**Hand-over after visit: refrigerated circulating bath**

The customer runs teaching and quality labs. They need a benchtop bath that heats, cools and pumps liquid to an instrument standing on its right. We expect to build 1,500 a year.

**Bath**
- Water or water-glycol, at least 4.5 L in use.
- Any setting from -15 to +100 °C, in a room at up to 25 °C.
- At least 150 W of cooling with the bath at 20 °C.
- Water from 20 to 80 °C within 30 minutes.
- Room to lower in a 100 mm diameter beaker, and a cover for when there is none.
- An 8 mm glass thermometer must stay in the bath hands-free.

**Loop**
- Their hose has a 10 mm bore. Hoses leave on the right.
- At least 7 L/min with the outlet open, and 0.15 bar with it shut.
- The bath must empty through the same hose without being tipped.

**Place and handling**
- The bay is 280 mm wide, 450 mm deep and 620 mm high, hoses and cord not counted.
- Two people carry it drained; 30 kg at most.

**Power and safety**
- 115 V, 60 Hz, NEMA 5-15 outlet, at most 12 A running.
- If the control fails with the heat on, or the bath runs dry, heating must stop and stay off until someone resets it. Users choose that limit.
- Touchable metal earthed, 0.1 ohm at most.

**Use and upkeep**
- Staff want to read the temperature setting even with the power off.
- Dust must come out of the cooling air path twice a year without opening the cabinet.
- Service must reach bath, pump and electrics without opening the refrigerant circuit.

# The design

**What the brief comes down to**

- Heating: 5.2 L × 4.19 kJ/kgK × 60 K / 1,000 W = 22 minutes before losses. A 1,000 W heater draws 8.7 A. With 2.3 A for cooling and 0.6 A for the pump, the total is 11.6 A, so there is no room for a larger heater.
- Carrying: 30 kg is 294 N. I design for 300 N, or 150 N a handle.
- Refrigerant: 25 bar in every tube.

**1. A narrow bay: stack the bath on the cooling unit**

A suitable compressor is 140 mm wide and 192 mm long over its feet. Beside the bath, it leaves 280 - 140 = 140 mm. With 15 mm of insulation on both sides, 110 mm remains for a 100 mm beaker, before any side fittings. Behind the bath and turned crosswise, the compressor with its terminals, the condenser and the fan take 158 + 44 + 38 = 240 mm, leaving 210 mm. Less insulation, that is 180 mm, so a 100 mm beaker and the 132 mm evaporator coil must stand side by side. The bath then fills nearly the whole width of the bay, with little left for handles and nozzles.

So the tank sits above the cooling unit. The electrics stand on a bridge over its rear half, and a loose lid covers the front half.

**2. A seamless tank with thin insulation**

The tank is drawn 304, 154 × 310 mm outside and 142 mm high, with 35 mm corners. Its plan area is about 459 cm², so 5.2 L stands about 113 mm deep before the immersed parts raise it. The polyurethane foam is 10 to 18 mm thick at the walls and 34 mm under the floor. Even at 10 mm all round, the walls would leak 0.13 m² × 0.025 W/mK × 40 K / 0.010 m = 13 W at -15 °C. The bare lid and bridge leak too; the total has still to be worked out against the cooling power left at that temperature.

A sump under the floor feeds a screw-down drain at the rear. A stop screw limits the spindle to three turns, so it can't be unscrewed by accident.

**3. Cold that runs all the time, heat that trims it**

A thermostat could cycle the compressor, but each stop needs time for the pressures to equalise through a capillary. I let cooling run and trim with the heater. A separate switch turns cooling off for hot work.

- Capillary: 0.6 mm bore × 0.86 m, passing an estimated 4.7 kg/h of R134a. At about 150 kJ/kg that gives 196 W.
- Condenser: 52 aluminium fins, about 0.68 m². Rejecting 330 W at 25 W/m²K needs about 19 K over the air.
- Evaporator: 3.5 turns of 7.9 mm 304 tube in the liquid.
- Hoop stress in the widest tube, 7.9 mm, at 25 bar: 2.5 MPa × 6.44 / 1.5 = 11 MPa.

The compressor stands on rubber, so its two lines are looped. I estimate 25 MPa in them for 1 mm of sway, still to be tested.

**4. No seal under the liquid**

A directly coupled pump below the tank needs a shaft seal above live terminals. I hang the pump from a motor over the bath instead. A 5 mm shaft, matching the motor's and 138 mm long, runs down a vented column to an open impeller. The motor's bearings alone carry it, and it clears the pump cover by 1.5 mm all round.

The impeller is 45 mm across. At 3,000 rpm its tip runs at 7.1 m/s, and ρu²/2 = 0.25 bar before losses. A jet from the casing stirs the bath. A loose PTFE washer keeps vapour out of the head.

**5. A cutout that doesn't trust the control**

A dial drives a proportional control, which switches the heater through a triac on an outside heat sink. The cutout is a separate liquid-filled switch in series with heater and triac, so a shorted triac can't defeat it. Its bulb is clipped to the heater's top turn, which runs dry first. Turning its knob sets the limit, from 0 to 120 °C; pushing it in 3 mm resets it.

The main dial has 31 ticks over 270 degrees, one for each 5 K from -30 to 120 °C, and needs no power to read. Bare ticks would have to be counted, up to 15 of them from the nearer end, so every sixth has its figure in °C.

**6. Lifting and servicing without cutting a pipe**

Tank and cooling unit share a 2.66 mm bed plate. Four hexagon pillars carry the rim, so the cabinet holds no part of the bath. It slides off once its grilles, its screws, its earth lead and the drain cock are out.

Fixed handles would make the unit 292 mm wide, too much for the bay; mine fold down. At 150 N the 9.5 mm rod sees 150 × 128 / 4 / 85 mm³ = 57 MPa. Backing plates and struts take the load to the base, which hangs on six M4 screws. If the two at the struts took all 300 N, each would carry 150 N.

The head lifts out with pump and heater; the evaporator stays in the tank.

**Making 1,500 a year**

- Cabinet, base, chassis, hood, shroud: laser-cut and folded steel. Holes stay clear of bends, and bend ends get reliefs. The cabinet's backing plates are masked under the heads of the post screws before painting.
- Rim, bridge, lid: laser-cut 304, folded where needed.
- Tank: deep-drawn in three draws with one anneal, pierced afterwards.
- Foam: moulded, with 2 degrees of outside draft.
- Grilles, panel, knobs: moulded ABS with even walls and draft. The panel's ticks, dots and figures are sunk 0.3 mm and filled with white paint, as they would be dark on dark. The knobs' pointers are painted white for the same reason. Pump casing: moulded PPS, for hot liquid.
- Tubes and handles: bent, at radii of about 1.5 diameters or more.
- Posts, nozzles, sump, drain: turned from bar.
- Fins: stamped with collars; tubes are expanded into them.
- Bought: compressor, fan, motor, heater, sensors, cutout, switches, drier, pipe clips, grommets, fasteners.

**Order of assembly**

1. Weld tank, sump, evaporator and rim; fit foam and pillars.
2. Build condenser, fan and compressor on the bed plate; braze their lines.
3. Set the bath on it and braze the last two joints in the open. Leak-test, evacuate, charge with 60 g, then sleeve the cold pipes.
4. Lower the unit into the joined cabinet and base, and screw the base to the bed plate from below. Fit feet and drain.
5. Build pump, heater, sensors, chassis and controls on the bridge.
6. Screw the head to the rim, plug in the cooling cable, and fit cord, hood, grilles and lid.

**Check against the brief**

- 4.5 L: met; 5.2 L. With the beaker in, 4.5 L / (459 - 79 cm²) = 118 mm deep before the immersed parts raise it, in a tank 142 mm high. The wetted steel, nickelled brass, PPS, PTFE and EPDM suit water and glycol.
- 100 mm beaker: met; 146 × 131 mm is clear in front of the evaporator's pipes. The lid closes the opening when there is no beaker.
- 8 mm thermometer: met, by a silicone collar in the bridge, whose 7.6 mm bore grips it.
- -15 to +100 °C: to be tested. Cooling has little to spare at the cold end, so the charge is trimmed on first samples.
- 150 W at 20 °C: to be tested; estimate 196 W.
- 80 °C in 30 minutes: to be tested; 22 minutes before losses, cooling off.
- 7 L/min and 0.15 bar: to be tested; estimates 8 L/min and 0.2 bar.
- 10 mm hose, right-hand exit, drain without tipping: met for the loop's hoses, by 11.4 mm nozzles on the right; for emptying, the hose leaves at the rear, and we must ask the customer whether that will do. The drain's spigot turns with its spindle, so the hose must be free to twist. A film stays on the flat floor, and a few drops in the sump.
- Bay: met. Width is 247 mm with handles down, depth 399 mm with the drain open, height 560 mm.
- 30 kg: to be tested; estimate 22 kg drained. Full, it would weigh about 27 kg and could slop over, so it must be drained first.
- 12 A: to be tested; 11.6 A at nominal ratings leaves little for the heater's tolerance. It may draw 12 - 2.3 - 0.6 = 9.1 A, so it must be ordered with an upper limit of about 1,045 W. The cord has a NEMA 5-15 plug.
- Independent, resettable cutout: provided; dry-running response to be tested.
- Earth, 0.1 ohm: missed at the lid, and to be tested on every other touchable metal piece. The weak spots are the carrying handles and the base, which are screwed on over paint that could insulate them, and the loose lid, which has no lead and touches the rim only by its weight. The paint is therefore masked off under the heads of the post screws, where the foam leaves no room for washers, and serrated washers cut through it under those of the ten base screws. The lid must get a flexible earth lead to the bridge, which will tether it. Its fixings have to be worked out, and a length and route that let the lid be laid aside for a beaker without the lead trailing in the bath or across the dials. The model doesn't have this lead.
- Setting readable unpowered: met; pointer, ticks and figures need no power.
- Dust: met; the front grille pries off and bares the fins.
- Service with the circuit closed: met; the head lifts off with pump, heater and controls and bares the bath, and the cabinet slides off the rest, with no brazed joint undone.

The main trade-off is energy: in cold work the heater fights a compressor that never rests, and in hot work the user must remember to switch cooling off. If that is forgotten, hot gas returns to the compressor. This stays open: the control needs a lock-out for cooling above a temperature still to be worked out, and the model has none.

design.py (build123d, millimetres) builds the pieces and their assembly, and ends with product, the parts list, where each made piece names the folder of its shop programs. Its other words: bodies: what moves as one, the first standing still; joins: how the copies of a body hold; joints: a tree, each at 0 in the pose drawn; after: joints that move first; loose: taken away before the rest moves; stops: copies that meet at the end of a range; cables: drawn only; order: each copy with the way it comes from, and how far; show: about six seconds of the product at work; along: threaded on before the wire is fixed; in_place: wound, tied or threaded where it sits; carries: the load of its use; yearly: how many are made in a year; spec: the ratings, loads, sizes and flows of such a product; turn: leaves its place by turning; harnesses: wires and cables with their ends, holds and runs, cut to length; fills: oil, gas, sand, potting or vacuum in a vessel, not drawn. Part 1 of 3:

FILE: design.py
"""Refrigerated circulating bath, 115 V: cooling unit, insulated tank and analog control head."""
import math
from itertools import pairwise

from build123d import *


# Sheet gauges
THIN, SHEET, THICK, PLATE = 0.91, 1.21, 1.52, 2.66
STEP_BEND = 4.5  # outside size of a corner that is bent in two steps
CLEAR = {3: 3.4, 4: 4.5, 5: 5.5, 6: 6.6}  # clearance holes
CLINCH = {3: (4.2, 6.3, 1.5), 4: (5.4, 7.9, 2), 5: (6.4, 8.7, 2), 6: (8.7, 11, 4)}  # hole, body, height
PAN_HEAD = {2.9: (5.5, 2.4), 3: (5.6, 2.4), 4: (8, 3.1), 5: (9.5, 3.7)}

# Cabinet
WIDTH, DEPTH, TOP, SKIRT, RIM_PLAY = 200, 350, 375, 20, 0.8
CAB_W, CAB_D, CAB_TOP, LAP = WIDTH - 2.6, DEPTH - 2.6, TOP - 1.5, 15
FOOT_H, FOOT_SEAT, BASE_H = 20, 5.6, 11
DECK = FOOT_H + THICK
FEET = [(x, y) for x in (-80, 80) for y in (-150, 150)]
CAB_SCREWS = [(x, y) for y in (-165, 165) for x in (-48, 48)]
FOOT_FLANGE = 124
GRILLE_W, GRILLE_H, GRILLE_Z, GRILLE_Y = 154, 164, 105, 77.5
WINDOW_W, WINDOW_H = 146, 151
FRAME_W, FRAME_H = WINDOW_W - 0.6, WINDOW_H - 0.6
GRILLE_WALL, GRILLE_DEPTH, LOUVRES, LOUVRE_PITCH, LOUVRE_RISE, LOUVRE_NOSE = 1.8, 5, 16, 9, 6, 1
RIBS, RIB_PITCH, RIB_DEPTH, NOTCH = 2, 46, 9, (14, 8, 0.7)
BARB, BARB_W, SLOT_L, SLOT_W = 1, 8, 36, 1  # each barb sits on a length of wall that a slot frees
HANDLE_Z, HANDLE_SPAN, HANDLE_REACH, HANDLE_D, HANDLE_R = 226, 128, 31, 9.525, 15
POST_D, POST_L, POST_Y, PIN_D, PIN_L, PIN_Z = 18.5, 18, HANDLE_SPAN / 2, 4, 16, 11.5
HEEL, HEEL_R, POCKET_W, POCKET_FLOOR, HANDLE_RISE = 4, 5, 10, 6.4, 2  # the handle stops 2 degrees above level
BACKING_W, BACKING_H, STRUT_W, STRUT_T, STRUT_TAP, STRUT_DRILL = 300, 70, 15.875, 7.938, 8, 11
STRUT_X, STRUT_L = CAB_W / 2 - SHEET - STRUT_W / 2, HANDLE_Z - BACKING_H / 2 - DECK
STRUTS, CABINET_TAB = [(STRUT_X, 0), (-STRUT_X, 0)], (162, 100)

# Bath and cooling unit stand on one bed plate and lift out of the cabinet together
BED_W, BED_D, BED = 180, 341, DECK + PLATE
BED_SCREWS, BASE_EARTH, COUNTERSINK = [(x, y) for x in (-82, 82) for y in (-110, 110)], (-59, 126), 8.96
PILLARS = [(x, y) for x in (-75, 75) for y in (-164, 164)]
PILLAR_AF, PILLAR_L, PILLAR_TAP, PILLAR_DRILL = 7.938, TOP - SHEET - BED, 10, 13

# Bath
TANK_W, TANK_D, TANK_FLOOR, TANK_CORNER = 154, 310, 232, 35
TANK_FOOT_R, TANK_LIP_R, TANK_FLANGE = 8, 4, 9
TANK_H = TOP - SHEET - TANK_FLOOR
MOUTH_W, MOUTH_D, MOUTH_R = 146, 302, 31
FOAM_W, FOAM_D, FOAM_R, FOAM_FLOOR, FOAM_TOP = 193, 343, 60, 198, 368
SUMP_Y, SUMP_D, SUMP_FLAT, SUMP_NECK, SUMP_BORE, SUMP_BODY, SUMP_FLOOR = 127, 37, 15.5, 14, 7, 20, 3
PORT_THREAD, PORT_TAP, PORT_DRILL, SEAL_T = 12, 14.5, 17, 1.5
DRAIN_Z, DRAIN_THREAD, DRAIN_BORE = 218, 10, 6
SUMP_H = TANK_FLOOR + THIN - DRAIN_Z + SUMP_BODY / 2
COCK_D, COCK_L, COCK_NOSE, COCK_MOUTH, COCK_SEAT = 18.5, 70, 14, 13, 39
MOUTH_DEPTH, COCK_TAP, COCK_FLATS, FLATS_L = 14, 26, 17, 8
LAND_D, LAND_Z = 12.5, 12.5  # centres the bonded washer
COCK_Y = SUMP_Y + SUMP_FLAT + SEAL_T - COCK_NOSE
SPINDLE_L, SPINDLE_BORE, SPINDLE_PORT, RING_Z = 51, 4, 4.5, 20.5
SHOULDER_Z, DRAIN_LIFT, STOP_D = 23, 3, 3  # the spindle's shoulder meets a stop screw
STOP_Z = COCK_SEAT + SHOULDER_Z + DRAIN_LIFT + STOP_D / 2
LID_W, LID_D, LID_Y = 196, 167, -90.5
LINER_PLAY, LINER_ARM, LINER_LIP, LINER_LEAN = 0.75, 48, 12, 30
BOW_SPAN, BOW_H, BOW_D, BOW_R = 88, 28, 7.938, 12
BOW_FEET = [(-BOW_SPAN / 2, 0), (BOW_SPAN / 2, 0)]
BRIDGE_W, BRIDGE_FRONT, BRIDGE_LIP = 205, -6, 8
BRIDGE_Z = TOP + THICK
COLLAR = (-10, 7)
RIM_SCREWS = [(x, y) for x in (-91, 91) for y in (88, 128)]
LINK, LINK_D, LINK_PLUG_Z = (-85, 159), 13, 170  # way for the cooling unit's cable and its plug

# Cooling unit
COND_X, COND_Y, COND_Z = -6, -139, 103.5
FINS, FIN_T, FIN_PITCH, FIN_DEPTH, FIN_HOLE = 52, 0.2, 2.4, 44, 6.3
TUBES, TUBE_PITCH, TUBE_SEAT = 6, 25.4, 6.32
TUBE_Z = [(i - (TUBES - 1) / 2) * TUBE_PITCH for i in range(TUBES)]
SHROUD_W, SHROUD_H, SHROUD_D, SHROUD_Y = 126, 2 * (COND_Z - BED), 69, -99
SHROUD_SCREWS = [(COND_X + x, SHROUD_Y - 11) for x in (-35, 35)]
FAN_S, FAN_T, FAN_PITCH, FAN_FLANGE = 120, 38, 105, 5
COMP_X, COMP_Y, MOUNT_H = 4, 60, 18
MOUNTS = [(COMP_X + x, COMP_Y + y) for x in (-35, 35) for y in (-85, 85)]
DISCHARGE_PORT, SUCTION_PORT = (14, -30, 112), (62, 120, 120)  # their mouths look to the right and to the rear
COIL_Y, COIL_R, COIL_TURNS, COIL_PITCH, COIL_Z, COIL_END, COIL_BEND, LEG_Y = 87, 62, 3.5, 12, 266, 105, 16, -16
COIL_STAY_L, COIL_STAY_ANGLE = 80, 135
CAP_R, CAP_TURNS, CAP_PITCH, CAP_LEAD = 20, 6.25, 2.9, 21  # 0.86 m of 0.6 bore meters the refrigerant
DRIER_X, DRIER_Y, DRIER_Z, DRIER_D, DRIER_L = COIL_R + CAP_TURNS * CAP_PITCH, -121, COND_Z + TUBE_Z[0], 16, 72
CLIPS = [(DRIER_X, DRIER_Y + DRIER_L / 2), (COIL_R + 6.5, LEG_Y - CAP_R)]  # for drier and capillary
REDUCER_HEAD, SOCKET = 4, 8
CAP_RISE = COIL_END + 12 - DRIER_Z - CAP_R
HAIRPIN_L = SHROUD_W + 12
TUBE_END = COND_X + SHROUD_W / 2 + 10
# Tubes as (diameter, wall)
CAPILLARY, SMALL_TUBE, QUARTER_TUBE, WIDE_TUBE, PUMP_TUBE = (1.8, 0.6), (4.8, 0.7), (6.35, 0.7), (7.938, 0.75), (9.525, 1)
SMALL_R, QUARTER_R, PUMP_TUBE_R, SUPPLY_R, LAGGING = 10, 13, 18, 30, 6  # the supply tube's wide bend passes under the motor
# Both lines of the compressor are looped, so that 1 mm of its sway stresses them by 25 MPa at most
LOOP_X, LOOP_Y, LOOP_LOW, LOOP_TOP, DISCHARGE_X = 36, -45, 72, COND_Z + TUBE_Z[-1], 82
SUCTION_X, SUCTION_Y, SUCTION_Z = -78, 148, 66
DISCHARGE_WAY = [(TUBE_END - SOCKET, COND_Y, LOOP_TOP), (DISCHARGE_X, COND_Y, LOOP_TOP), (DISCHARGE_X, LOOP_Y, LOOP_TOP),
                 (-LOOP_X, LOOP_Y, LOOP_TOP), (-LOOP_X, LOOP_Y, LOOP_LOW), (LOOP_X, LOOP_Y, LOOP_LOW),
                 (LOOP_X, *DISCHARGE_PORT[1:]), (DISCHARGE_PORT[0] - SOCKET, *DISCHARGE_PORT[1:])]
LIQUID_WAY = [(TUBE_END - SOCKET, COND_Y, DRIER_Z), (DRIER_X, COND_Y, DRIER_Z), (DRIER_X, DRIER_Y + SOCKET, DRIER_Z)]
SUCTION_BENDS = [(SUCTION_PORT[0], SUCTION_Y, SUCTION_PORT[2]), (SUCTION_PORT[0], SUCTION_Y, SUCTION_Z),
                 (SUCTION_X, SUCTION_Y, SUCTION_Z), (SUCTION_X, 36, SUCTION_Z), (-COIL_R, LEG_Y, SUCTION_Z)]
SUCTION_WAY = [(SUCTION_PORT[0], SUCTION_PORT[1] - SOCKET, SUCTION_PORT[2]), *SUCTION_BENDS, (-COIL_R, LEG_Y, COIL_END + SOCKET)]
COIL_LEGS, SLEEVE_END = [(-COIL_R, LEG_Y), (COIL_R, LEG_Y)], COIL_END - REDUCER_HEAD

# Pump, heater and sensors
PUMP_X, PUMP_Y, COVER_Z, COVER_T, IMPELLER_Z = 6, 88, 254, 3.04, 252.5
CHAMBER_D, CASING_H, CASING_WALL, INLET_D, EAR_R, EAR_D, EAR_T = 56, 13, 2, 18, 33.2, 7.6, 3
VANE_ROOT, VANE_TIP, VANE_H, ARM_W = 10, 22, 8, 7  # sized for the motor's rated torque at full flow
VOLUTE_W, VOLUTE_SWEEP = 9, 35
JET_W, JET_H, JET_DRAFT, JET_REACH, BLEED_D = 4, 4, 6, 36, 2
COLUMN, FLOOD_D, SHAFT_D, SHAFT_HOLE = (14.287, 1.2), 6.5, 5, 8
COLUMN_L = BRIDGE_Z - COVER_Z - COVER_T
COLUMN_HOLES = (15, COLUMN_L - 12)
BUSH_D, BUSH_L, BUSH_BORE, BARRIER_T = 18, 2.7, 5.1, 3
CHASSIS_Z = BRIDGE_Z + BARRIER_T
FLOOR_Z = CHASSIS_Z + SHEET
SPACER_L, MOTOR_SPAN, MOTOR_STACK, MOTOR_SHAFT = 33, 48, 29, 23.5
MOTOR_Z = FLOOR_Z + SPACER_L
MOTOR_POSTS = [(PUMP_X + s * MOTOR_SPAN / 2, PUMP_Y) for s in (-1, 1)]
COUPLING_D, COUPLING_L, COUPLING_Z = 13, 17, MOTOR_Z - MOTOR_SHAFT
SET_SCREW_Z = (-4.5, 4.5)
SHAFT_L = COUPLING_Z - 0.5 - IMPELLER_Z + THIN
HEATER_D, HEATER_R, HEATER_TURNS, HEATER_PITCH, HEATER_Z, HEATER_SPAN, HEATER_TAB = 6.5, 41, 4, 10, 266, 52, 24
HEATER_LEGS = [(PUMP_X + s * HEATER_SPAN / 2, PUMP_Y + HEATER_R) for s in (-1, 1)]
PROBE, PROBE_D, PROBE_L, GLAND_H = (12, 112), 4, 118, 12  # its tip stands over a bleed hole of the pump
BULB_D, BULB_L, BULB_ANGLE, BULB_CLIP_T = 5, 83, 36, 0.46  # it lies against the heater's top turn, which runs dry first
BULB_WAY = Vector(1, 0, 0).rotate(Axis.Z, BULB_ANGLE)
BULB = tuple(Vector(PUMP_X, PUMP_Y) + BULB_WAY * (HEATER_R - (HEATER_D + BULB_D) / 2))[:2]
BULB_Z = HEATER_Z + (HEATER_TURNS - (90 - BULB_ANGLE) / 360) * HEATER_PITCH
SUPPLY, RETURN, RETURN_END = (29, 71), (61, 105), 320
STAY_D, STAY_Z, STAY_WAY = 5, 325, Vector(RETURN) - Vector(PUMP_X, PUMP_Y)
STAY_L = STAY_WAY.length - (COLUMN[0] + PUMP_TUBE[0]) / 2
NOZZLE_Z, NOZZLE_TIP, NOZZLE_L, NOZZLE_D, NOZZLE_BORE = 411, 130, 34, 11.4, 7.5  # for 10 mm hose
NOZZLE_SEAT, NOZZLE_SOCKET = 9.6, 4
NOZZLE_X = NOZZLE_TIP - NOZZLE_L
SUPPLY_WAY = [(*SUPPLY, COVER_Z), (*SUPPLY, NOZZLE_Z), (NOZZLE_X + NOZZLE_SOCKET, SUPPLY[1], NOZZLE_Z)]
RETURN_WAY = [(*RETURN, RETURN_END), (*RETURN, NOZZLE_Z), (NOZZLE_X + NOZZLE_SOCKET, RETURN[1], NOZZLE_Z)]

# Head; places on its walls are (x, z)
HEAD_W, HEAD_FRONT, HEAD_REAR, HEAD_TOP = 196, 50, 172, 560
HOOD_SCREW_Y, HOOD_SCREW_Z, TAB_W = (59, 148), 388, 10
PEG_X, PEG_IN = (-82, 0, 82), 7
PEGS = [(x, y) for x in PEG_X for y in (HEAD_FRONT + PEG_IN, HEAD_REAR - PEG_IN)]
VENT_L, VENT_W, VENTS, VENT_PITCH, VENT_Y, VENT_Z = 30, 3, 10, 9, 105, (423, 469, 515)
PANEL_W, PANEL_H, PANEL_T, PANEL_WALL, PANEL_Z = 195, 155, 9, 2.2, 480.5
PANEL_Y = HEAD_FRONT - PANEL_T
PANEL_SCREWS = [(x, PANEL_Z + z) for x in (-86, 86) for z in (-50, 50)]
DIAL, CUTOUT, LAMP, MAINS, COOLING = (52, 520), (52, 461), (13, 507), (-57, 433), (-32, 433)
DIAL_SWEEP, DIAL_TICKS, CUTOUT_SWEEP, CUTOUT_MARKS = 270, 31, 165, 4
FIGURE_R, FIGURE_PITCH = 23, 3.4
# The dial's figures are made of bars, 2.5 long and 0.5 wide, with these middles
BARS = {"a": (0, 2), "b": (1, 1), "c": (1, -1), "d": (0, -2), "e": (-1, -1), "f": (-1, 1), "g": (0, 0)}
FIGURES = {"-": "g", "0": "abcdef", "1": "bc", "2": "abdeg", "3": "abcdg", "6": "acdefg", "9": "abcdfg", "C": "adef"}
ROCKER_H, MAINS_W, COOLING_W, ROCKER_DEPTH = 30, 22, 11, 26  # standard 22 x 30 and 11 x 30 cut-outs
MAINS_TABS, COOLING_TABS = [(x, y) for y in (-8, 8) for x in (-5.5, 5.5)], [(0, -10), (0, 0), (0, 10)]
LIMITER_SCREWS = [(CUTOUT[0] + x, CUTOUT[1]) for x in (-14, 14)]
DIAL_KNOB, CUTOUT_KNOB = (21, 19, 16), (11.5, 13, 8)  # diameter, height, cap seat
DIAL_DISC = (15, 0.6)  # raised on the dial's cap
CUTOUT_HOLE = 13  # the knob is pushed into the panel to reset the cut-out
CAP_SEAT, KNOB_BORE, KNOB_SCREW_Z, SHAFT_FLAT, RESET_STROKE = 1.5, 6.1, 6, 1.5, 3
SINK_W, SINK_H, SINK_Z, SINK_BASE, SINK_FINS, SINK_PITCH, SINK_FIN_H, SINK_SPAN = 92, 52, 503, 4, 10, 8, 10, 84
BOARD_W, BOARD_H, BOARD_T, BOARD_Z, STANDOFF_L = 160, 80, 1.6, 512, 8
BOARD_Y = HEAD_REAR - STANDOFF_L
BOARD_HOLES = [(-75, -35), (-75, 35), (75, -35), (75, 35), (19, -35)]
TRIAC_PITCH, TRIAC_LEGS, ACCESS_D = 5.475, 17.5, 6.4  # the legs stand this far above its screw
CORD, CORD_D = (-71, 416), 8.4
PLUG_AT = (-142, 56, 13.5)
CORD_WAY = [[-130, -60, 5], [-98, -112, 5], [-63, -140, 5], [-62, -182, 5], [-22, -215, 7], [8, -228, 45], [30, -232, 153], [51, -220, 286],
            [72, -205, 363], [102, -180, 404], [132, -145, 402], [165, -90, 350], [192, -30, 250], [211, 0, 110], [195, 16, 22], [160, 60, 6],
            [126, 160, 6], [58, 225, 49], [6, 258, 154], [-29, 262, 255], [-55, 250, 346], [-67, 217, 402]]
EARTH_STUDS = [(-48, 100), (-45, 152), (76, 122)]  # for the cord, for hood and cooling unit, and for the heater
HOOD_TAB = (96, 446)  # y, z

UP = (Align.CENTER, Align.CENTER, Align.MIN)
DOWN = (Align.CENTER, Align.CENTER, Align.MAX)
X, Y, Z = Vector(1, 0, 0), Vector(0, 1, 0), Vector(0, 0, 1)


# ---- Features that several pieces share

def flange(corner, inward, rise, length, height, t, wing=0, stepped=False):
    """A bend and its leg; corner is the middle of the outside corner line, wing lengthens the leg at both ends."""
    size = STEP_BEND if stepped else 2 * t
    plane = Plane(corner, inward, inward.cross(rise))
    with BuildPart() as fold:
        with BuildSketch(plane) as bend:
            if stepped:  # a deep U clears the brake's ram if its corner is bent in two steps of 45 degrees
                outer = size - 1.3
                inner = outer + t * math.tan(math.radians(22.5))
                Polygon((0, size), (0, outer), (outer, 0), (size, 0), (size, t), (inner, t), (t, inner), (t, size), align=None)
                for reach, radius in ((outer, 2 * t), (inner + t, t)):
                    fillet([v for v in bend.vertices() if math.isclose(v.X + v.Y, reach)], radius)
            else:
                with Locations((size, size)):
                    Circle(size)
                    Circle(t, mode=Mode.SUBTRACT)
                Rectangle(size, size, align=Align.MIN, mode=Mode.INTERSECT)
        extrude(amount=length / 2, both=True)
        with BuildSketch(plane):
            with Locations((0, size)):
                Rectangle(t, height - size, align=Align.MIN)
        extrude(amount=length / 2 + wing, both=True)
    return fold.part


def leaning_flange(corner, inward, length, leg, t, lean):
    """A flange folded down and on past the upright."""
    with BuildPart() as fold:
        with BuildSketch(Plane(corner, inward, inward.cross(-Z))):
            with Locations((2 * t, 2 * t)):
                Circle(2 * t)
                Circle(t, mode=Mode.SUBTRACT)
                Polygon((0, 0), (-leg, leg * math.tan(math.radians(lean))), (-leg, -leg), (0, -leg), align=None, mode=Mode.INTERSECT)
                with Locations(Rot(0, 0, -lean) * Pos(-2 * t, 0)):
                    Rectangle(t, leg, align=Align.MIN)
        extrude(amount=length / 2, both=True)
    return fold.part


def tray(w, d, h, t):
    """A sheet under z = 0 with its four edges folded down."""
    with BuildPart() as pan:
        Box(w - 4 * t, d - 4 * t, t, align=DOWN)
        for s in (-1, 1):
            add(flange((s * w / 2, 0, 0), -s * X, -Z, d - 4 * t, h, t, wing=t - 0.2))
            add(flange((0, s * d / 2, 0), -s * Y, -Z, w - 4 * t, h, t, wing=t - 0.2))
    return pan.part


def turned(*profile):
    """A profile of (radius, z) revolved about z."""
    with BuildPart() as piece:
        with BuildSketch(Plane.XZ):
            Polygon(*profile, align=None)
        revolve(axis=Axis.Z)
    return piece.part


def swept(path, d, wall=None):
    """Rod or tube along a path."""
    with BuildPart() as piece:
        with BuildSketch(Plane(path @ 0, z_dir=path % 0)):
            Circle(d / 2)
            if wall:
                Circle(d / 2 - wall, mode=Mode.SUBTRACT)
        sweep(path=path)
    return piece.part


def bent(way, radius, d, wall=None):
    """Rod or tube bent round the corners of a way."""
    with BuildLine() as path:
        FilletPolyline(*way, radius=radius)
    return swept(path.wire(), d, wall)


def pierce(plane, places, d, depth=6):
    """Round holes through the wall that lies in a plane."""
    with BuildPart() as punches:
        with BuildSketch(plane):
            with Locations(*places):
                Circle(d / 2)
        extrude(amount=depth, both=True)
    add(punches.part, mode=Mode.SUBTRACT)


def wall_at(y):
    """The plane across the product at y, with (x, z) as its coordinates."""
    return Plane.XZ.offset(-y)


# ---- Cabinet

def make_base():
    with BuildPart() as base:
        add(tray(CAB_W, CAB_D, BASE_H, THICK))
        pierce(Plane.XY, FEET, CLINCH[5][0])
        pierce(Plane.XY, MOUNTS, CLINCH[6][1] + 2)  # clear of the bed plate's nuts
        pierce(Plane.XY, CAB_SCREWS + BED_SCREWS + STRUTS, 4.8)
    return base.part


SUNK_SCREWS = SHROUD_SCREWS + CLIPS + PILLARS


def make_bed_plate(drilled=True):
    with BuildPart() as bed:
        with BuildSketch():
            RectangleRounded(BED_W, BED_D, 4)
            with GridLocations(0, CAB_D, 1, 2):  # round the cabinet's flanges and struts
                RectangleRounded(FOOT_FLANGE + 4, 2 * LAP + 3, 2, mode=Mode.SUBTRACT)
            with Locations(*STRUTS):
                RectangleRounded(STRUT_W + 4, STRUT_T + 4, 2, mode=Mode.SUBTRACT)
        extrude(amount=PLATE)
        pierce(Plane.XY, FEET, CLINCH[5][1] + 2)
        pierce(Plane.XY, MOUNTS, CLINCH[6][0])
        pierce(Plane.XY, [BASE_EARTH], 4)
        if drilled:
            pierce(Plane.XY, BED_SCREWS, 4)  # M4
            with Locations(*[Pos(*p) * Rot(180, 0, 0) for p in SUNK_SCREWS]):
                CounterSinkHole(CLEAR[4] / 2, COUNTERSINK / 2, counter_sink_angle=90)
    return bed.part


def make_bath_pillar():
    with BuildPart() as pillar:
        with BuildSketch():
            RegularPolygon(PILLAR_AF / 2, 6, major_radius=False)
        extrude(amount=PILLAR_L)
        for face in (Plane.XY, Plane.XY.offset(PILLAR_L)):
            pierce(face, [(0, 0)], 4, PILLAR_TAP)  # M4
            pierce(face, [(0, 0)], 3.3, PILLAR_DRILL)
    return pillar.part


def make_cabinet_front():
    """Front and right wall, with a lap that is spot-welded inside the other half."""
    h, t, x, y = CAB_TOP - DECK, SHEET, CAB_W / 2, -CAB_D / 2
    with BuildPart() as half:
        with Locations((t / 2, y + t / 2, 0)):
            Box(CAB_W - 5 * t, t, h, align=UP)
        with Locations((0, y + t / 2, 0)):
            Box(FOOT_FLANGE, t, 2 * t, align=UP, mode=Mode.SUBTRACT)
            with GridLocations(FOOT_FLANGE + 2, 0, 2, 1):
                Box(2, t, 3 * t, align=UP, mode=Mode.SUBTRACT)  # bend reliefs
        add(flange((0, y, 0), Z, Y, FOOT_FLANGE, LAP, t))
        add(flange((-x + t, y, h / 2), X, Y, h, LAP, t))
        add(flange((x, y, h / 2), -X, Y, h, CAB_D - t, t))
        with BuildSketch(wall_at(y)):
            with Locations((0, GRILLE_Z - DECK)):
                Rectangle(WINDOW_W, WINDOW_H)
        with BuildSketch(Plane.YZ.offset(x)):
            with Locations((-GRILLE_Y, GRILLE_Z - DECK), (GRILLE_Y, GRILLE_Z - DECK)):
                Rectangle(WINDOW_W, WINDOW_H)
        extrude(amount=-t, mode=Mode.SUBTRACT)
        pierce(Plane.YZ.offset(x), [(s * POST_Y, HANDLE_Z - DECK) for s in (-1, 1)], CLEAR[5])
        pierce(Plane.XY, CAB_SCREWS[:2], CLINCH[4][0])
    return half.part


def make_cabinet_rear():
    """Rear and left wall: the same half, with a hole for the drain."""
    with BuildPart() as half:
        add(make_cabinet_front())
        pierce(wall_at(-CAB_D / 2), [(0, DRAIN_Z - DECK)], 25)
    return half.part


def grille_front_room(w, h):
    """What is seen from the front between the louvres."""
    b = (LOUVRE_RISE + GRILLE_WALL) / 2
    middles = [(i - (LOUVRES - 1) / 2) * LOUVRE_PITCH for i in range(LOUVRES)]
    teeth = [p for y in middles for p in ((y - b, LOUVRE_NOSE), (y + b, -GRILLE_DEPTH))]
    with BuildPart() as room:
        with BuildSketch(Plane.YZ):
            Polygon((-h / 2, -GRILLE_DEPTH), (teeth[0][0] - 1, -GRILLE_DEPTH), *teeth, (h / 2, -GRILLE_DEPTH), (h / 2, 5), (-h / 2, 5), align=None)
        extrude(amount=w / 2, both=True)
    return room.part


def make_grille():
    w, h, wall = FRAME_W, FRAME_H, GRILLE_WALL
    front = grille_front_room(w, h)
    with BuildPart() as slots:  # drafted toward the back and toward the front
        with BuildSketch(Plane.XY.offset(-GRILLE_DEPTH)):
            Rectangle(w - 2 * wall - 0.4, h - 2 * wall - 0.4)
        extrude(amount=wall + GRILLE_DEPTH, taper=1)
        add(front, mode=Mode.SUBTRACT)
        with BuildSketch(Plane.XY.offset(wall)):
            Rectangle(w - 2 * wall, h - 2 * wall)
        add(extrude(amount=-wall - GRILLE_DEPTH, taper=1, mode=Mode.PRIVATE) & front)
        with BuildSketch(Plane.YZ):  # louvres fall outward
            with GridLocations(LOUVRE_PITCH, 0, LOUVRES, 1):
                a, b = (LOUVRE_RISE - wall) / 2, (LOUVRE_RISE + wall) / 2
                Polygon((-b, LOUVRE_NOSE), (a, -GRILLE_DEPTH), (b, -GRILLE_DEPTH), (-a, LOUVRE_NOSE), align=None)
        extrude(amount=w / 2, both=True, mode=Mode.SUBTRACT)
    with BuildPart() as grille:
        with BuildSketch():
            RectangleRounded(GRILLE_W, GRILLE_H, 1.5)
        extrude(amount=wall, taper=1)
        with BuildSketch():
            Rectangle(w, h)
        extrude(amount=-GRILLE_DEPTH, taper=1)
        add(slots.part, mode=Mode.SUBTRACT)
        with BuildSketch(Plane.XY.offset(LOUVRE_NOSE)):  # ribs behind the louvres, so that a finger can't part them
            with GridLocations(RIB_PITCH, 0, RIBS, 1):
                Rectangle(2, h - 1)
        add(extrude(amount=-LOUVRE_NOSE - RIB_DEPTH, taper=1, mode=Mode.PRIVATE) - front)
        with GridLocations(0, h - wall, 1, 2):
            Box(SLOT_L, wall + 1, SLOT_W, align=DOWN, mode=Mode.SUBTRACT)
        with BuildSketch(Plane.YZ):  # the barbs' sloping shoulders draw it tight and let go under a pull
            y = h / 2
            Polygon((y - 0.5, -SLOT_W), (y - 0.5, -4.5), (y - 0.1, -4.5), (y + BARB, -2.2), (y + BARB, -1.9), (y + 0.1, -SLOT_W), align=None)
            mirror(about=Plane.YZ)
        extrude(amount=BARB_W / 2, both=True)
        with Locations((0, -GRILLE_H / 2)):  # pry notch behind the lower edge
            Box(*NOTCH, align=UP, mode=Mode.SUBTRACT)
    return grille.part


POST_PROFILE = [(POST_D / 2, 0), (POST_D / 2, POST_L - 0.8), (POST_D / 2 - 0.8, POST_L)]


def make_handle_post():
    """Its pocket is open downward; the roof stops the handle when it is lifted."""
    with BuildPart() as post:
        add(turned((2.5, 0), *POST_PROFILE, (2.5, POST_L)))  # tapped M5
        with BuildSketch(Plane.XY.offset(POCKET_FLOOR)):
            with Locations((POST_D / 2, 0)):
                SlotCenterToCenter(POST_D, POCKET_W)
        extrude(amount=POST_L, mode=Mode.SUBTRACT)
        pierce(Plane.XZ, [(0, PIN_Z)], PIN_D, POST_D)
    return post.part


HANDLE_WAY = [(-HEEL, -HANDLE_SPAN / 2, 0), (HANDLE_REACH, -HANDLE_SPAN / 2, 0), (HANDLE_REACH, HANDLE_SPAN / 2, 0), (-HEEL, HANDLE_SPAN / 2, 0)]


def make_carrying_handle():
    with BuildPart() as corner:
        Box(HEEL_R, 12, 12, align=(Align.MAX, Align.CENTER, Align.CENTER))
        Sphere(HEEL_R, mode=Mode.SUBTRACT)
    with BuildPart() as handle:
        add(bent(HANDLE_WAY, HANDLE_R, HANDLE_D))
        with Locations((HEEL_R - HEEL, -POST_Y), (HEEL_R - HEEL, POST_Y)):  # ball ends clear the pockets as it folds
            add(corner.part, mode=Mode.SUBTRACT)
        pierce(Plane.XZ, [(0, 0)], PIN_D, HANDLE_SPAN)
    return handle.part


def make_backing_plate():  # spreads the handle's load in the wall
    with BuildPart() as plate:
        with BuildSketch():
            RectangleRounded(BACKING_H, BACKING_W, 3)
        extrude(amount=PLATE)
        pierce(Plane.XY, [(0, -POST_Y), (0, POST_Y)], CLEAR[5])
    return plate.part


def make_wall_strut():  # backs the strip of wall between two grilles
    with BuildPart() as strut:
        Box(STRUT_W, STRUT_T, STRUT_L, align=UP)
        pierce(Plane.XY, [(0, 0)], 4, STRUT_TAP)  # M4
        pierce(Plane.XY, [(0, 0)], 3.3, STRUT_DRILL)
    return strut.part


# ---- Bath

def make_rim():
    with BuildPart() as rim:
        add(tray(WIDTH + RIM_PLAY, DEPTH + RIM_PLAY, SKIRT, SHEET))
        with BuildSketch():
            RectangleRounded(MOUTH_W, MOUTH_D, MOUTH_R)
        extrude(amount=-SHEET, mode=Mode.SUBTRACT)
        pierce(Plane.XY, RIM_SCREWS, CLINCH[4][0])
        pierce(Plane.XY, [LINK], LINK_D)
    return rim.part


def tank_form(inset):
    """The drawn shape with its flange, solid: the outside at inset 0, the inside at the wall's thickness."""
    lip = TANK_H - THIN + inset
    with BuildPart() as form:
        with BuildSketch(Plane.XY.offset(inset)):
            RectangleRounded(TANK_W - 2 * inset, TANK_D - 2 * inset, TANK_CORNER - inset)
        extrude(amount=lip - inset)
        fillet(form.edges().group_by(Axis.Z)[0], TANK_FOOT_R - inset)
        with Locations((0, 0, lip)):
            Box(TANK_W + 120, TANK_D + 120, 20, align=UP)
        under = form.faces().filter_by(Plane.XY).sort_by(Axis.Z)[1]
        fillet(under.inner_wires()[0].edges(), TANK_LIP_R + inset)
    return form.part


TANK_HOLES = [((0, SUMP_Y), SUMP_NECK + 0.1), *[(leg, 8) for leg in COIL_LEGS]]


def make_tank():
    with BuildPart() as tank:
        with BuildSketch():
            RectangleRounded(TANK_W + 2 * TANK_FLANGE, TANK_D + 2 * TANK_FLANGE, TANK_CORNER + TANK_FLANGE)
        extrude(amount=TANK_H)
        add(tank_form(0), mode=Mode.INTERSECT)
        add(tank_form(THIN), mode=Mode.SUBTRACT)
        for place, d in TANK_HOLES:
            pierce(Plane.XY, [place], d)
    return tank.part


def make_insulation():
    top = Plane.XY.offset(FOAM_TOP - FOAM_FLOOR)
    with BuildPart() as foam:
        with BuildSketch(top):
            RectangleRounded(FOAM_W, FOAM_D, FOAM_R)
        extrude(amount=FOAM_FLOOR - FOAM_TOP, taper=2)
        fillet(foam.edges().group_by(Axis.Z)[0], 6)
        with BuildSketch(top):
            RectangleRounded(TANK_W + 2.6, TANK_D + 2.6, TANK_CORNER + 1.3)
        extrude(amount=TANK_FLOOR - FOAM_TOP, taper=0.55, mode=Mode.SUBTRACT)
        pierce(Plane.XY, COIL_LEGS, 9, 40)
        with Locations((0, SUMP_Y, DRAIN_Z - SUMP_BODY / 2 - 2 - FOAM_FLOOR)):
            Cone(SUMP_D / 2 + 1, SUMP_D / 2 + 2, 30, align=UP, mode=Mode.SUBTRACT)
        pierce(wall_at(SUMP_Y + 30), [(0, DRAIN_Z - FOAM_FLOOR)], COCK_D + 1.5, 30)
    return foam.part


SUMP_PROFILE = [(SUMP_D / 2, 0), (SUMP_D / 2, SUMP_BODY - 0.5), (SUMP_D / 2 - 0.5, SUMP_BODY), (SUMP_NECK / 2, SUMP_BODY), (SUMP_NECK / 2, SUMP_H)]


def make_sump():
    with BuildPart() as sump:
        add(turned((0, 0), *SUMP_PROFILE, (SUMP_BORE / 2, SUMP_H), (SUMP_BORE / 2, SUMP_FLOOR), (0, SUMP_FLOOR)))
        split(bisect_by=wall_at(SUMP_FLAT))  # the seal's seat
        pierce(wall_at(SUMP_FLAT), [(0, SUMP_BODY / 2)], PORT_THREAD, PORT_TAP)  # M12 x 1
        pierce(wall_at(SUMP_FLAT), [(0, SUMP_BODY / 2)], PORT_THREAD - 1, PORT_DRILL)
    return sump.part


def make_drain_cock():
    """It is tightened by its flats, with thread locker."""
    r, m = COCK_D / 2, PORT_THREAD / 2
    with BuildPart() as cock:
        add(turned((0, 0), (m - 0.7, 0), (m, 0.7), (m, LAND_Z - 2), (m - 0.7, LAND_Z - 2), (m - 0.7, LAND_Z), (m, LAND_Z), (LAND_D / 2, LAND_Z + 0.3),
                   (LAND_D / 2, COCK_NOSE), (r - 0.5, COCK_NOSE), (r, COCK_NOSE + 0.5), (r, COCK_L - 0.5), (r - 0.5, COCK_L), (0, COCK_L)))
        with Locations((0, 0, COCK_L)), GridLocations(COCK_FLATS + 2, 0, 2, 1):
            Box(2, COCK_D, FLATS_L, align=DOWN, mode=Mode.SUBTRACT)
        pierce(wall_at(r), [(0, STOP_Z)], STOP_D)  # M3
        with Locations((0, 0, COCK_L)):  # seal bore, M10 x 1, valve chamber and way
            for d, depth in ((COCK_MOUTH, MOUTH_DEPTH), (DRAIN_THREAD, COCK_TAP), (DRAIN_THREAD - 1, COCK_L - COCK_SEAT), (DRAIN_BORE, COCK_L)):
                Hole(d / 2, depth)
    return cock.part


# Cone, neck, M10 x 1 and seal land; then the knurled head and a grooved spigot for 10 mm hose
SPINDLE_STEM = [(1.5, -1.5), (3.6, 0.6), (3.6, 7), (5, 8.4), (5, 18), (6.4, 18), (6.4, 32), (8.5, 32), (9, 32.5)]
SPINDLE_HEAD = [(9, 38.5), (8.5, 39), (NOZZLE_D / 2, 39), (NOZZLE_D / 2, SPINDLE_L - 2), (4.7, SPINDLE_L)]
SPINDLE_GROOVES = [(8.6, 16, 2), (10.6, RING_Z - 1, 2), (9.6, SHOULDER_Z, 7)]  # thread relief, O-ring, stop screw: diameter, start, width
GROOVE_D, GROOVE_W = 10.2, 1.1
SPIGOT_GROOVES = [(GROOVE_D, z, GROOVE_W) for z in (42, 46)]


def make_drain_spindle():
    with BuildPart() as spindle:
        add(turned((0, SPINDLE_STEM[0][1]), *SPINDLE_STEM, *SPINDLE_HEAD, (0, SPINDLE_L)))
        for d, z, width in SPINDLE_GROOVES + SPIGOT_GROOVES:
            add(turned((d / 2, z), (7, z), (7, z + width), (d / 2, z + width)), mode=Mode.SUBTRACT)
        with Locations((0, 0, SPINDLE_L)):
            Hole(SPINDLE_BORE / 2, SPINDLE_L - SPINDLE_PORT + 2)
        pierce(Plane.XZ, [(0, SPINDLE_PORT)], 3)
    return spindle.part


def make_lid():
    with BuildPart() as lid:
        with BuildSketch():
            RectangleRounded(LID_W, LID_D, 3)
        extrude(amount=THICK)
        pierce(Plane.XY, BOW_FEET, CLEAR[4])
    return lid.part


def make_lid_liner():  # its leaning lips lead the lid into the bath's mouth
    x, y = MOUTH_W / 2 - LINER_PLAY, MOUTH_D / 2 + LID_Y - LINER_PLAY
    with BuildPart() as liner:
        Box(2 * x - 4 * THIN, LINER_ARM, THIN, align=DOWN)
        Box(LINER_ARM, 2 * y - 4 * THIN, THIN, align=DOWN)
        for way, reach in ((X, x), (-X, x), (Y, y), (-Y, y)):
            add(leaning_flange(way * reach, -way, LINER_ARM, LINER_LIP, THIN, LINER_LEAN))
        pierce(Plane.XY, BOW_FEET, CLEAR[4])
    return liner.part


BOW_WAY = [(-BOW_SPAN / 2, 0, 0), (-BOW_SPAN / 2, 0, BOW_H), (BOW_SPAN / 2, 0, BOW_H), (BOW_SPAN / 2, 0, 0)]
BOW_TAP, BOW_DRILL = 8, 11


def make_lid_handle():
    with BuildPart() as bow:
        add(bent(BOW_WAY, BOW_R, BOW_D))
        pierce(Plane.XY, BOW_FEET, 4, BOW_TAP)  # M4
        pierce(Plane.XY, BOW_FEET, 3.3, BOW_DRILL)
    return bow.part


def pierce_deck():
    """The holes that bridge, heat barrier and chassis floor have in common."""
    pierce(Plane.XY, RIM_SCREWS + MOTOR_POSTS, CLEAR[4])
    pierce(Plane.XY, HEATER_LEGS, 10.5)
    pierce(Plane.XY, [PROBE, BULB], 8.5)


def make_bridge():
    length = DEPTH / 2 - 1 - BRIDGE_FRONT
    y = BRIDGE_FRONT + length / 2
    with BuildPart() as bridge:
        with Locations((0, y)):
            Box(BRIDGE_W - 4 * THICK, length, THICK, align=DOWN)
        for s in (-1, 1):
            add(flange((s * BRIDGE_W / 2, y, 0), -s * X, -Z, length, BRIDGE_LIP, THICK))
        pierce_deck()
        pierce(Plane.XY, [(PUMP_X, PUMP_Y)], 14.4)
        pierce(Plane.XY, [SUPPLY, RETURN], 9.7)
        pierce(Plane.XY, [COLLAR], 14)
        pierce(Plane.XY, [LINK], LINK_D)
    return bridge.part


def tube_slots():
    """They pass over the pump's tubes, and drain the head's floor."""
    with BuildSketch() as slots:
        with Locations(*[(x + 50, y) for x, y in (SUPPLY, RETURN)]):
            SlotCenterToCenter(100, NOZZLE_D + 0.4)
    return slots.sketch


def make_heat_barrier():  # keeps the head's floor off the bath's roof, with still air in its windows
    with BuildPart() as barrier:
        with BuildSketch():
            with Locations((0, (HEAD_FRONT + HEAD_REAR) / 2)):
                RectangleRounded(HEAD_W - 1, HEAD_REAR - HEAD_FRONT - 6, 3)
            for x, y, w, d in ((-57, 103, 50, 86), (8, 151, 160, 22), (-3, 67, 42, 12), (64, 126, 38, 16)):
                with Locations((x, y)):
                    RectangleRounded(w, d, 3, mode=Mode.SUBTRACT)
            add(tube_slots(), mode=Mode.SUBTRACT)
        extrude(amount=BARRIER_T)
        pierce_deck()
        pierce(Plane.XY, [(PUMP_X, PUMP_Y)], BUSH_D + 3)
        pierce(Plane.XY, [LINK], LINK_D)
    return barrier.part


COLLAR_H, COLLAR_STEM = 16, 8


def make_collar():
    """Grips a thermometer of 8 mm in its stem, whose barb catches under the grommet."""
    with BuildPart() as collar:
        add(turned((3.8, -COLLAR_STEM), (5.2, -COLLAR_STEM), (6, -5.8), (5.5, -5.3), (5.5, 0), (8.7, 0), (8.5, COLLAR_H), (6.2, COLLAR_H), (6, 3), (3.9, 2)))
        fillet(collar.edges().group_by(Axis.Z)[-1], 0.6)
    return collar.part


# ---- Cooling unit

def make_shroud(reamed=True):
    """It ducts the air from the front grille; its sides are the condenser's end plates, and the fan sits on z = 0."""
    with BuildPart() as shroud:
        add(tray(SHROUD_W, SHROUD_H, SHROUD_D, SHEET))
        with Locations((0, (SHROUD_H - SHEET) / 2, -SHROUD_D)):  # its floor ends behind the cabinet's screws
            Box(SHROUD_W, SHEET, 9, align=UP, mode=Mode.SUBTRACT)
        pierce(Plane.XY, [(0, 0)], 110)
        pierce(Plane.XY, GridLocations(FAN_PITCH, FAN_PITCH, 2, 2).locations, CLINCH[4][0])
        if reamed:
            pierce(Plane.YZ, [(z, COND_Y - SHROUD_Y) for z in TUBE_Z], TUBE_SEAT, SHROUD_W)
        pierce(wall_at(SHROUD_H / 2), [(x - COND_X, y - SHROUD_Y) for x, y in SHROUD_SCREWS], CLINCH[4][0])
    return shroud.part


def make_fin_pack():
    with BuildPart() as pack:
        with Locations(*[(0, 0, i * FIN_PITCH) for i in range(FINS)]):
            Box(TUBES * TUBE_PITCH, FIN_DEPTH, FIN_T, align=UP)
        with GridLocations(TUBE_PITCH, 0, TUBES, 1):
            Cylinder(FIN_HOLE / 2 + FIN_T, (FINS - 1) * FIN_PITCH + FIN_T, align=UP)  # collars
            Cylinder(FIN_HOLE / 2, FINS * FIN_PITCH, align=UP, mode=Mode.SUBTRACT)
    return pack.part


def u_tube(leg, d, wall):
    r = TUBE_PITCH / 2
    with BuildLine() as path:
        Line((leg, 0, -r), (0, 0, -r))
        ThreePointArc((0, 0, -r), (-r, 0, 0), (0, 0, r))
        Line((0, 0, r), (leg, 0, r))
    return swept(path.wire(), d, wall)


RETURN_LEG = 12


def make_hairpin():
    return u_tube(HAIRPIN_L, *QUARTER_TUBE)


def make_return_bend():
    return u_tube(RETURN_LEG, *WIDE_TUBE)


def make_discharge_line():
    return bent(DISCHARGE_WAY, SMALL_R, *SMALL_TUBE)


def make_liquid_line():
    return bent(LIQUID_WAY, SMALL_R, *SMALL_TUBE)


def make_suction_line():
    return bent(SUCTION_WAY, QUARTER_R, *QUARTER_TUBE)


def make_capillary():
    rise = CAP_TURNS * CAP_PITCH
    with BuildLine() as path:
        Line((CAP_R, CAP_LEAD, 0), (CAP_R, 0, 0))
        Helix(CAP_PITCH, rise, CAP_R, lefthand=True)
        Line((0, -CAP_R, rise), (-CAP_RISE, -CAP_R, rise))
    return swept(path.wire(), *CAPILLARY)


REDUCER_PROFILE = [(3.8, -REDUCER_HEAD), (3.8, 0), (3.17, 0), (3.17, SOCKET - 0.4), (2.77, SOCKET)]
REDUCER_BORE, REDUCER_LEAD = 1.9, 1


def make_reducer():
    r = REDUCER_BORE / 2
    return turned((r, REDUCER_LEAD - REDUCER_HEAD), (r + REDUCER_LEAD, -REDUCER_HEAD), *REDUCER_PROFILE, (r, SOCKET))


def make_evaporator():
    rise, leg, end = COIL_TURNS * COIL_PITCH, LEG_Y - COIL_Y, COIL_END - COIL_Z
    with BuildLine() as path:
        FilletPolyline((COIL_R, leg, end), (COIL_R, leg, 0), (COIL_R, 0, 0), radius=COIL_BEND)
        Helix(COIL_PITCH, rise, COIL_R)
        FilletPolyline((-COIL_R, 0, rise), (-COIL_R, leg, rise), (-COIL_R, leg, end), radius=COIL_BEND)
    return swept(path.wire(), *WIDE_TUBE)


def make_coil_stay():
    """Stands on the tank's floor inside the evaporator, and is brazed to its turns."""
    with BuildPart() as stay:
        Cylinder(STAY_D / 2, COIL_STAY_L, align=UP)
    return stay.part


# ---- Pump

EARS = [(EAR_R * math.cos(math.radians(a)), EAR_R * math.sin(math.radians(a))) for a in (0, 120, 240)]
OUTLET, BLEED = ((x - PUMP_X, y - PUMP_Y) for x, y in (SUPPLY, PROBE))


def pump_rooms(grow):
    """The round chamber, and the tangential way from its rim to the supply tube."""
    start = Vector(OUTLET).normalized().rotate(Axis.Z, -VOLUTE_SWEEP) * (CHAMBER_D - VOLUTE_W - 1) / 2
    with BuildSketch() as chamber:
        Circle(CHAMBER_D / 2 + grow)
    with BuildSketch() as volute:
        SlotCenterPoint((start + Vector(OUTLET)) / 2, OUTLET, VOLUTE_W + 2 * grow)
    return chamber.sketch, volute.sketch


def pump_outline():
    rooms = pump_rooms(CASING_WALL + 1)
    with BuildSketch() as outline:
        add(rooms)
        with PolarLocations(EAR_R - 3, 3):
            SlotCenterToCenter(6, EAR_D)
        Rectangle(JET_W + 2 * CASING_WALL + 2, JET_REACH, align=(Align.CENTER, Align.MAX))
    return outline.sketch


def jet_way():
    """It stirs the bath: under both coils and along the floor to the front."""
    with BuildPart() as jet:
        with BuildSketch():
            Rectangle(JET_W, JET_REACH + 2, align=(Align.CENTER, Align.MAX))
        extrude(amount=-JET_H, taper=JET_DRAFT)
    return jet.part


def make_pump_column():
    """The lower holes flood it, so that the pump draws no air; the upper ones let vapour out under the bridge."""
    with BuildPart() as column:
        Cylinder(COLUMN[0] / 2, COLUMN_L, align=UP)
        Hole(COLUMN[0] / 2 - COLUMN[1])
        pierce(Plane.XZ, [(0, z) for z in COLUMN_HOLES], FLOOD_D, COLUMN[0])
    return column.part


def make_pump_cover(drilled=True):
    """The shaft hangs from the motor's two bearings and runs clear in it."""
    with BuildPart() as cover:
        extrude(pump_outline(), COVER_T)
        pierce(Plane.XY, [(0, 0)], SHAFT_HOLE)
        pierce(Plane.XY, [OUTLET], 9.7)
        if drilled:
            pierce(Plane.XY, [BLEED], BLEED_D)
            pierce(Plane.XY, EARS, 3)  # M3
    return cover.part


def make_pump_casing():
    with BuildPart() as casing:
        extrude(pump_outline(), -EAR_T)
        for outside in pump_rooms(CASING_WALL):
            extrude(outside, -CASING_H, taper=1)
        with BuildSketch(Plane.XY.offset(-EAR_T)):
            Rectangle(JET_W + 2 * CASING_WALL, JET_REACH, align=(Align.CENTER, Align.MAX))
        extrude(amount=EAR_T - JET_H - CASING_WALL, taper=1)
        for room in pump_rooms(0):
            extrude(room, CASING_WALL - CASING_H, taper=1, mode=Mode.SUBTRACT)
        floors = casing.faces().filter_by(Plane.XY).sort_by(Axis.Z)
        fillet(floors[0].edges() + floors[1].edges(), 1)
        add(jet_way(), mode=Mode.SUBTRACT)
        pierce(Plane.XY.offset(-CASING_H), [(0, 0)], INLET_D)
        pierce(Plane.XY, EARS, CLEAR[3])
    return casing.part


def make_impeller():
    """A cross with a vane folded down from each arm."""
    with BuildPart() as arm:
        Box(VANE_TIP, ARM_W, THIN, align=(Align.MIN, Align.CENTER, Align.MAX))
        add(flange(((VANE_ROOT + VANE_TIP) / 2, ARM_W / 2 + 2 * THIN, 0), -Y, -Z, VANE_TIP - VANE_ROOT, VANE_H, THIN))
    with BuildPart() as impeller:
        with PolarLocations(0, 4):
            add(arm.part)
        pierce(Plane.XY, [(0, 0)], SHAFT_D + 0.1)
    return impeller.part


def make_pump_shaft():
    with BuildPart() as shaft:
        Cylinder(SHAFT_D / 2, SHAFT_L, align=UP)
    return shaft.part


def make_pump_bush():
    """Floats on the shaft between the column's top and the head's floor, and shuts vapour out of the head."""
    return turned((BUSH_BORE / 2, 0), (BUSH_D / 2, 0), (BUSH_D / 2, BUSH_L), (BUSH_BORE / 2, BUSH_L))

COUPLING_PROFILE = [(COUPLING_D / 2, -COUPLING_L / 2), (COUPLING_D / 2, COUPLING_L / 2 - 0.5), (COUPLING_D / 2 - 0.5, COUPLING_L / 2)]


def make_coupling():
    with BuildPart() as coupling:
        add(turned((SHAFT_D / 2 + 0.01, -COUPLING_L / 2), *COUPLING_PROFILE, (SHAFT_D / 2 + 0.01, COUPLING_L / 2)))
        pierce(Plane.YZ.offset(5), [(0, z) for z in SET_SCREW_Z], 4, 5)  # M4
    return coupling.part


def make_supply_tube():
    return bent(SUPPLY_WAY, SUPPLY_R, *PUMP_TUBE)


def make_return_tube():
    return bent(RETURN_WAY, PUMP_TUBE_R, *PUMP_TUBE)


def make_tube_stay():
    """Ties the return tube to the column against the pull of a hose."""
    with BuildPart() as stay:
        Cylinder(STAY_D / 2, STAY_L, align=UP)
    return stay.part


def make_bulb_clip():
    """Straddles the heater's top turn; the limiter's bulb passes through both its legs."""
    t, wide = BULB_CLIP_T, 9
    with BuildPart() as clip:
        Box(HEATER_D - 2 * t, wide, t, align=DOWN)
        for s in (-1, 1):
            add(flange((s * (HEATER_D / 2 + t), 0, 0), -s * X, -Z, wide, HEATER_D + BULB_D + 2, t))
        pierce(Plane.YZ, [(0, -t - HEATER_D - BULB_D / 2)], BULB_D + 0.1)
    return clip.part


NOZZLE_PROFILE = [(NOZZLE_D / 2, 0), (NOZZLE_D / 2, NOZZLE_L - 1.5), (NOZZLE_D / 2 - 0.7, NOZZLE_L)]
NOZZLE_GROOVES = (NOZZLE_L - 10.5, NOZZLE_L - 6)


def make_nozzle():
    with BuildPart() as nozzle:
        add(turned((NOZZLE_BORE / 2, 0), *NOZZLE_PROFILE, (NOZZLE_BORE / 2, NOZZLE_L)))
        for z in NOZZLE_GROOVES:
            with Locations((0, 0, z)):
                add(make_ring(GROOVE_D, NOZZLE_D + 1, GROOVE_W), mode=Mode.SUBTRACT)
        pierce(Plane.XY, [(0, 0)], NOZZLE_SEAT, NOZZLE_SOCKET)
    return nozzle.part


# ---- Head

def make_chassis():
    t, w, h, depth = SHEET, HEAD_W - 4 * SHEET, HEAD_TOP - 1.5 - CHASSIS_Z, HEAD_REAR - HEAD_FRONT
    front, rear = (wall_at(y).shift_origin((0, y, -CHASSIS_Z)) for y in (HEAD_FRONT, HEAD_REAR))
    with BuildPart() as chassis:
        with Locations((-w / 2, HEAD_FRONT + 2 * t)):
            Box(w, depth - 2 * t - STEP_BEND, t, align=Align.MIN)
        add(flange((0, HEAD_FRONT, 0), Y, Z, w, h, t, wing=(PANEL_W - w) / 2))
        add(flange((0, HEAD_REAR, 0), -Y, Z, w, h, t, wing=(PANEL_W - w) / 2, stepped=True))
        fillet(chassis.edges().filter_by(Axis.Y).group_by(Axis.Z)[-1], 4)
        for s in (-1, 1):  # tabs for the hood's screws
            for y in HOOD_SCREW_Y:
                add(flange((s * HEAD_W / 2, y, 0), -s * X, Z, TAB_W, 15, t))
        for y, inward in ((HEAD_FRONT, Y), (HEAD_REAR, -Y)):  # lugs for the hood's pegs, which brace both walls
            for x in PEG_X:
                with Locations((x, y, h)):
                    Box(TAB_W + 2, 2 * t, 1 + 2 * t, align=DOWN, mode=Mode.SUBTRACT)
                    with GridLocations(TAB_W + 4, 0, 2, 1):
                        Box(2, 2 * t, 1 + 3 * t, align=DOWN, mode=Mode.SUBTRACT)
                add(flange((x, y, h - 1), -Z, inward, TAB_W + 2, PEG_IN + 5, t))
        pierce(Plane.XY.offset(h), PEGS, 5)
        pierce(Plane.YZ, [(y, HOOD_SCREW_Z - CHASSIS_Z) for y in HOOD_SCREW_Y], CLINCH[3][0], HEAD_W)
        pierce_deck()
        pierce(Plane.XY, [(PUMP_X, PUMP_Y)], SHAFT_HOLE)
        pierce(Plane.XY, [LINK], 10)
        pierce(Plane.XY, EARTH_STUDS, 4)
        extrude(tube_slots(), t, mode=Mode.SUBTRACT)
        with BuildSketch(front):  # window for the rockers
            with Locations(((MAINS[0] + COOLING[0]) / 2 - 3, MAINS[1])):
                RectangleRounded(50, ROCKER_H + 6, 2)
        with BuildSketch(rear):  # window for the triac
            with Locations((0, SINK_Z + 6)):
                RectangleRounded(24, 36, 2)
        extrude(amount=t, both=True, mode=Mode.SUBTRACT)
        pierce(front, [DIAL], 8.3, t)
        pierce(front, [(DIAL[0] + 11.5, DIAL[1])] + PANEL_SCREWS, CLEAR[3], t)
        pierce(front, [CUTOUT, LAMP], 10, t)
        pierce(front, LIMITER_SCREWS, CLEAR[4], t)
        pierce(rear, [(s * SINK_SPAN / 2, SINK_Z) for s in (-1, 1)] + [(x, BOARD_Z + z) for x, z in BOARD_HOLES], CLINCH[3][0], t)
        with BuildSketch(rear):  # the strain relief's hole with two flats
            with Locations(CORD):
                Circle(7)
                Rectangle(14, 12.6, mode=Mode.INTERSECT)
        extrude(amount=t, mode=Mode.SUBTRACT)
    return chassis.part


def make_hood():
    w, length, h = HEAD_W + 2 * SHEET, HEAD_REAR - PANEL_Y, HEAD_TOP - BRIDGE_Z - 0.5
    y, side = PANEL_Y + length / 2, Plane.YZ.shift_origin((0, 0, -HEAD_TOP))
    chin = PANEL_Z - PANEL_H / 2
    with BuildPart() as hood:
        with Locations((0, y)):
            Box(w - 2 * STEP_BEND, length, SHEET, align=DOWN)
        for s in (-1, 1):
            add(flange((s * w / 2, y, 0), -s * X, -Z, length, h, SHEET, stepped=True))
        with BuildSketch(side):
            Polygon((PANEL_Y, chin), (PANEL_Y, TOP), (HEAD_FRONT, TOP), (HEAD_FRONT, chin - 5), align=None)
            with Locations(*[(at, HOOD_SCREW_Z) for at in HOOD_SCREW_Y]):
                Circle(CLEAR[3] / 2 + 0.2)
        extrude(amount=w, both=True, mode=Mode.SUBTRACT)
        for s, rows in ((-1, VENT_Z), (1, VENT_Z[1:])):  # the nozzles take the place of the lowest row
            with BuildSketch(side):
                with Locations(*[(VENT_Y, z) for z in rows]), GridLocations(VENT_PITCH, 0, VENTS, 1):
                    SlotOverall(VENT_L, VENT_W, rotation=90)
            extrude(amount=s * w, mode=Mode.SUBTRACT)
        with BuildSketch(side):  # grommet holes, with notches that pass over the pump's tubes
            with Locations((SUPPLY[1], NOZZLE_Z), (RETURN[1], NOZZLE_Z)):
                Circle(7)
                Rectangle(NOZZLE_D + 0.4, 40, align=(Align.CENTER, Align.MAX))
        extrude(amount=w, mode=Mode.SUBTRACT)
    return hood.part


def make_notch_cover():  # shuts the hood's two notches from inside
    start, stop = HOOD_SCREW_Y[0] + TAB_W / 2 + 0.5, RIM_SCREWS[-1][1] + 6
    with BuildPart() as cover:
        with Locations((HEAD_W / 2 - 0.2 - 2 * THIN, start)):
            Box(11, stop - start, THIN, align=(Align.MAX, Align.MIN, Align.MIN))
        add(flange((HEAD_W / 2 - 0.2, (start + stop) / 2, 0), -X, Z, stop - start, NOZZLE_Z - 8.5 - FLOOR_Z, THIN))
        pierce(Plane.XY, RIM_SCREWS[2:], CLEAR[4])
    return cover.part
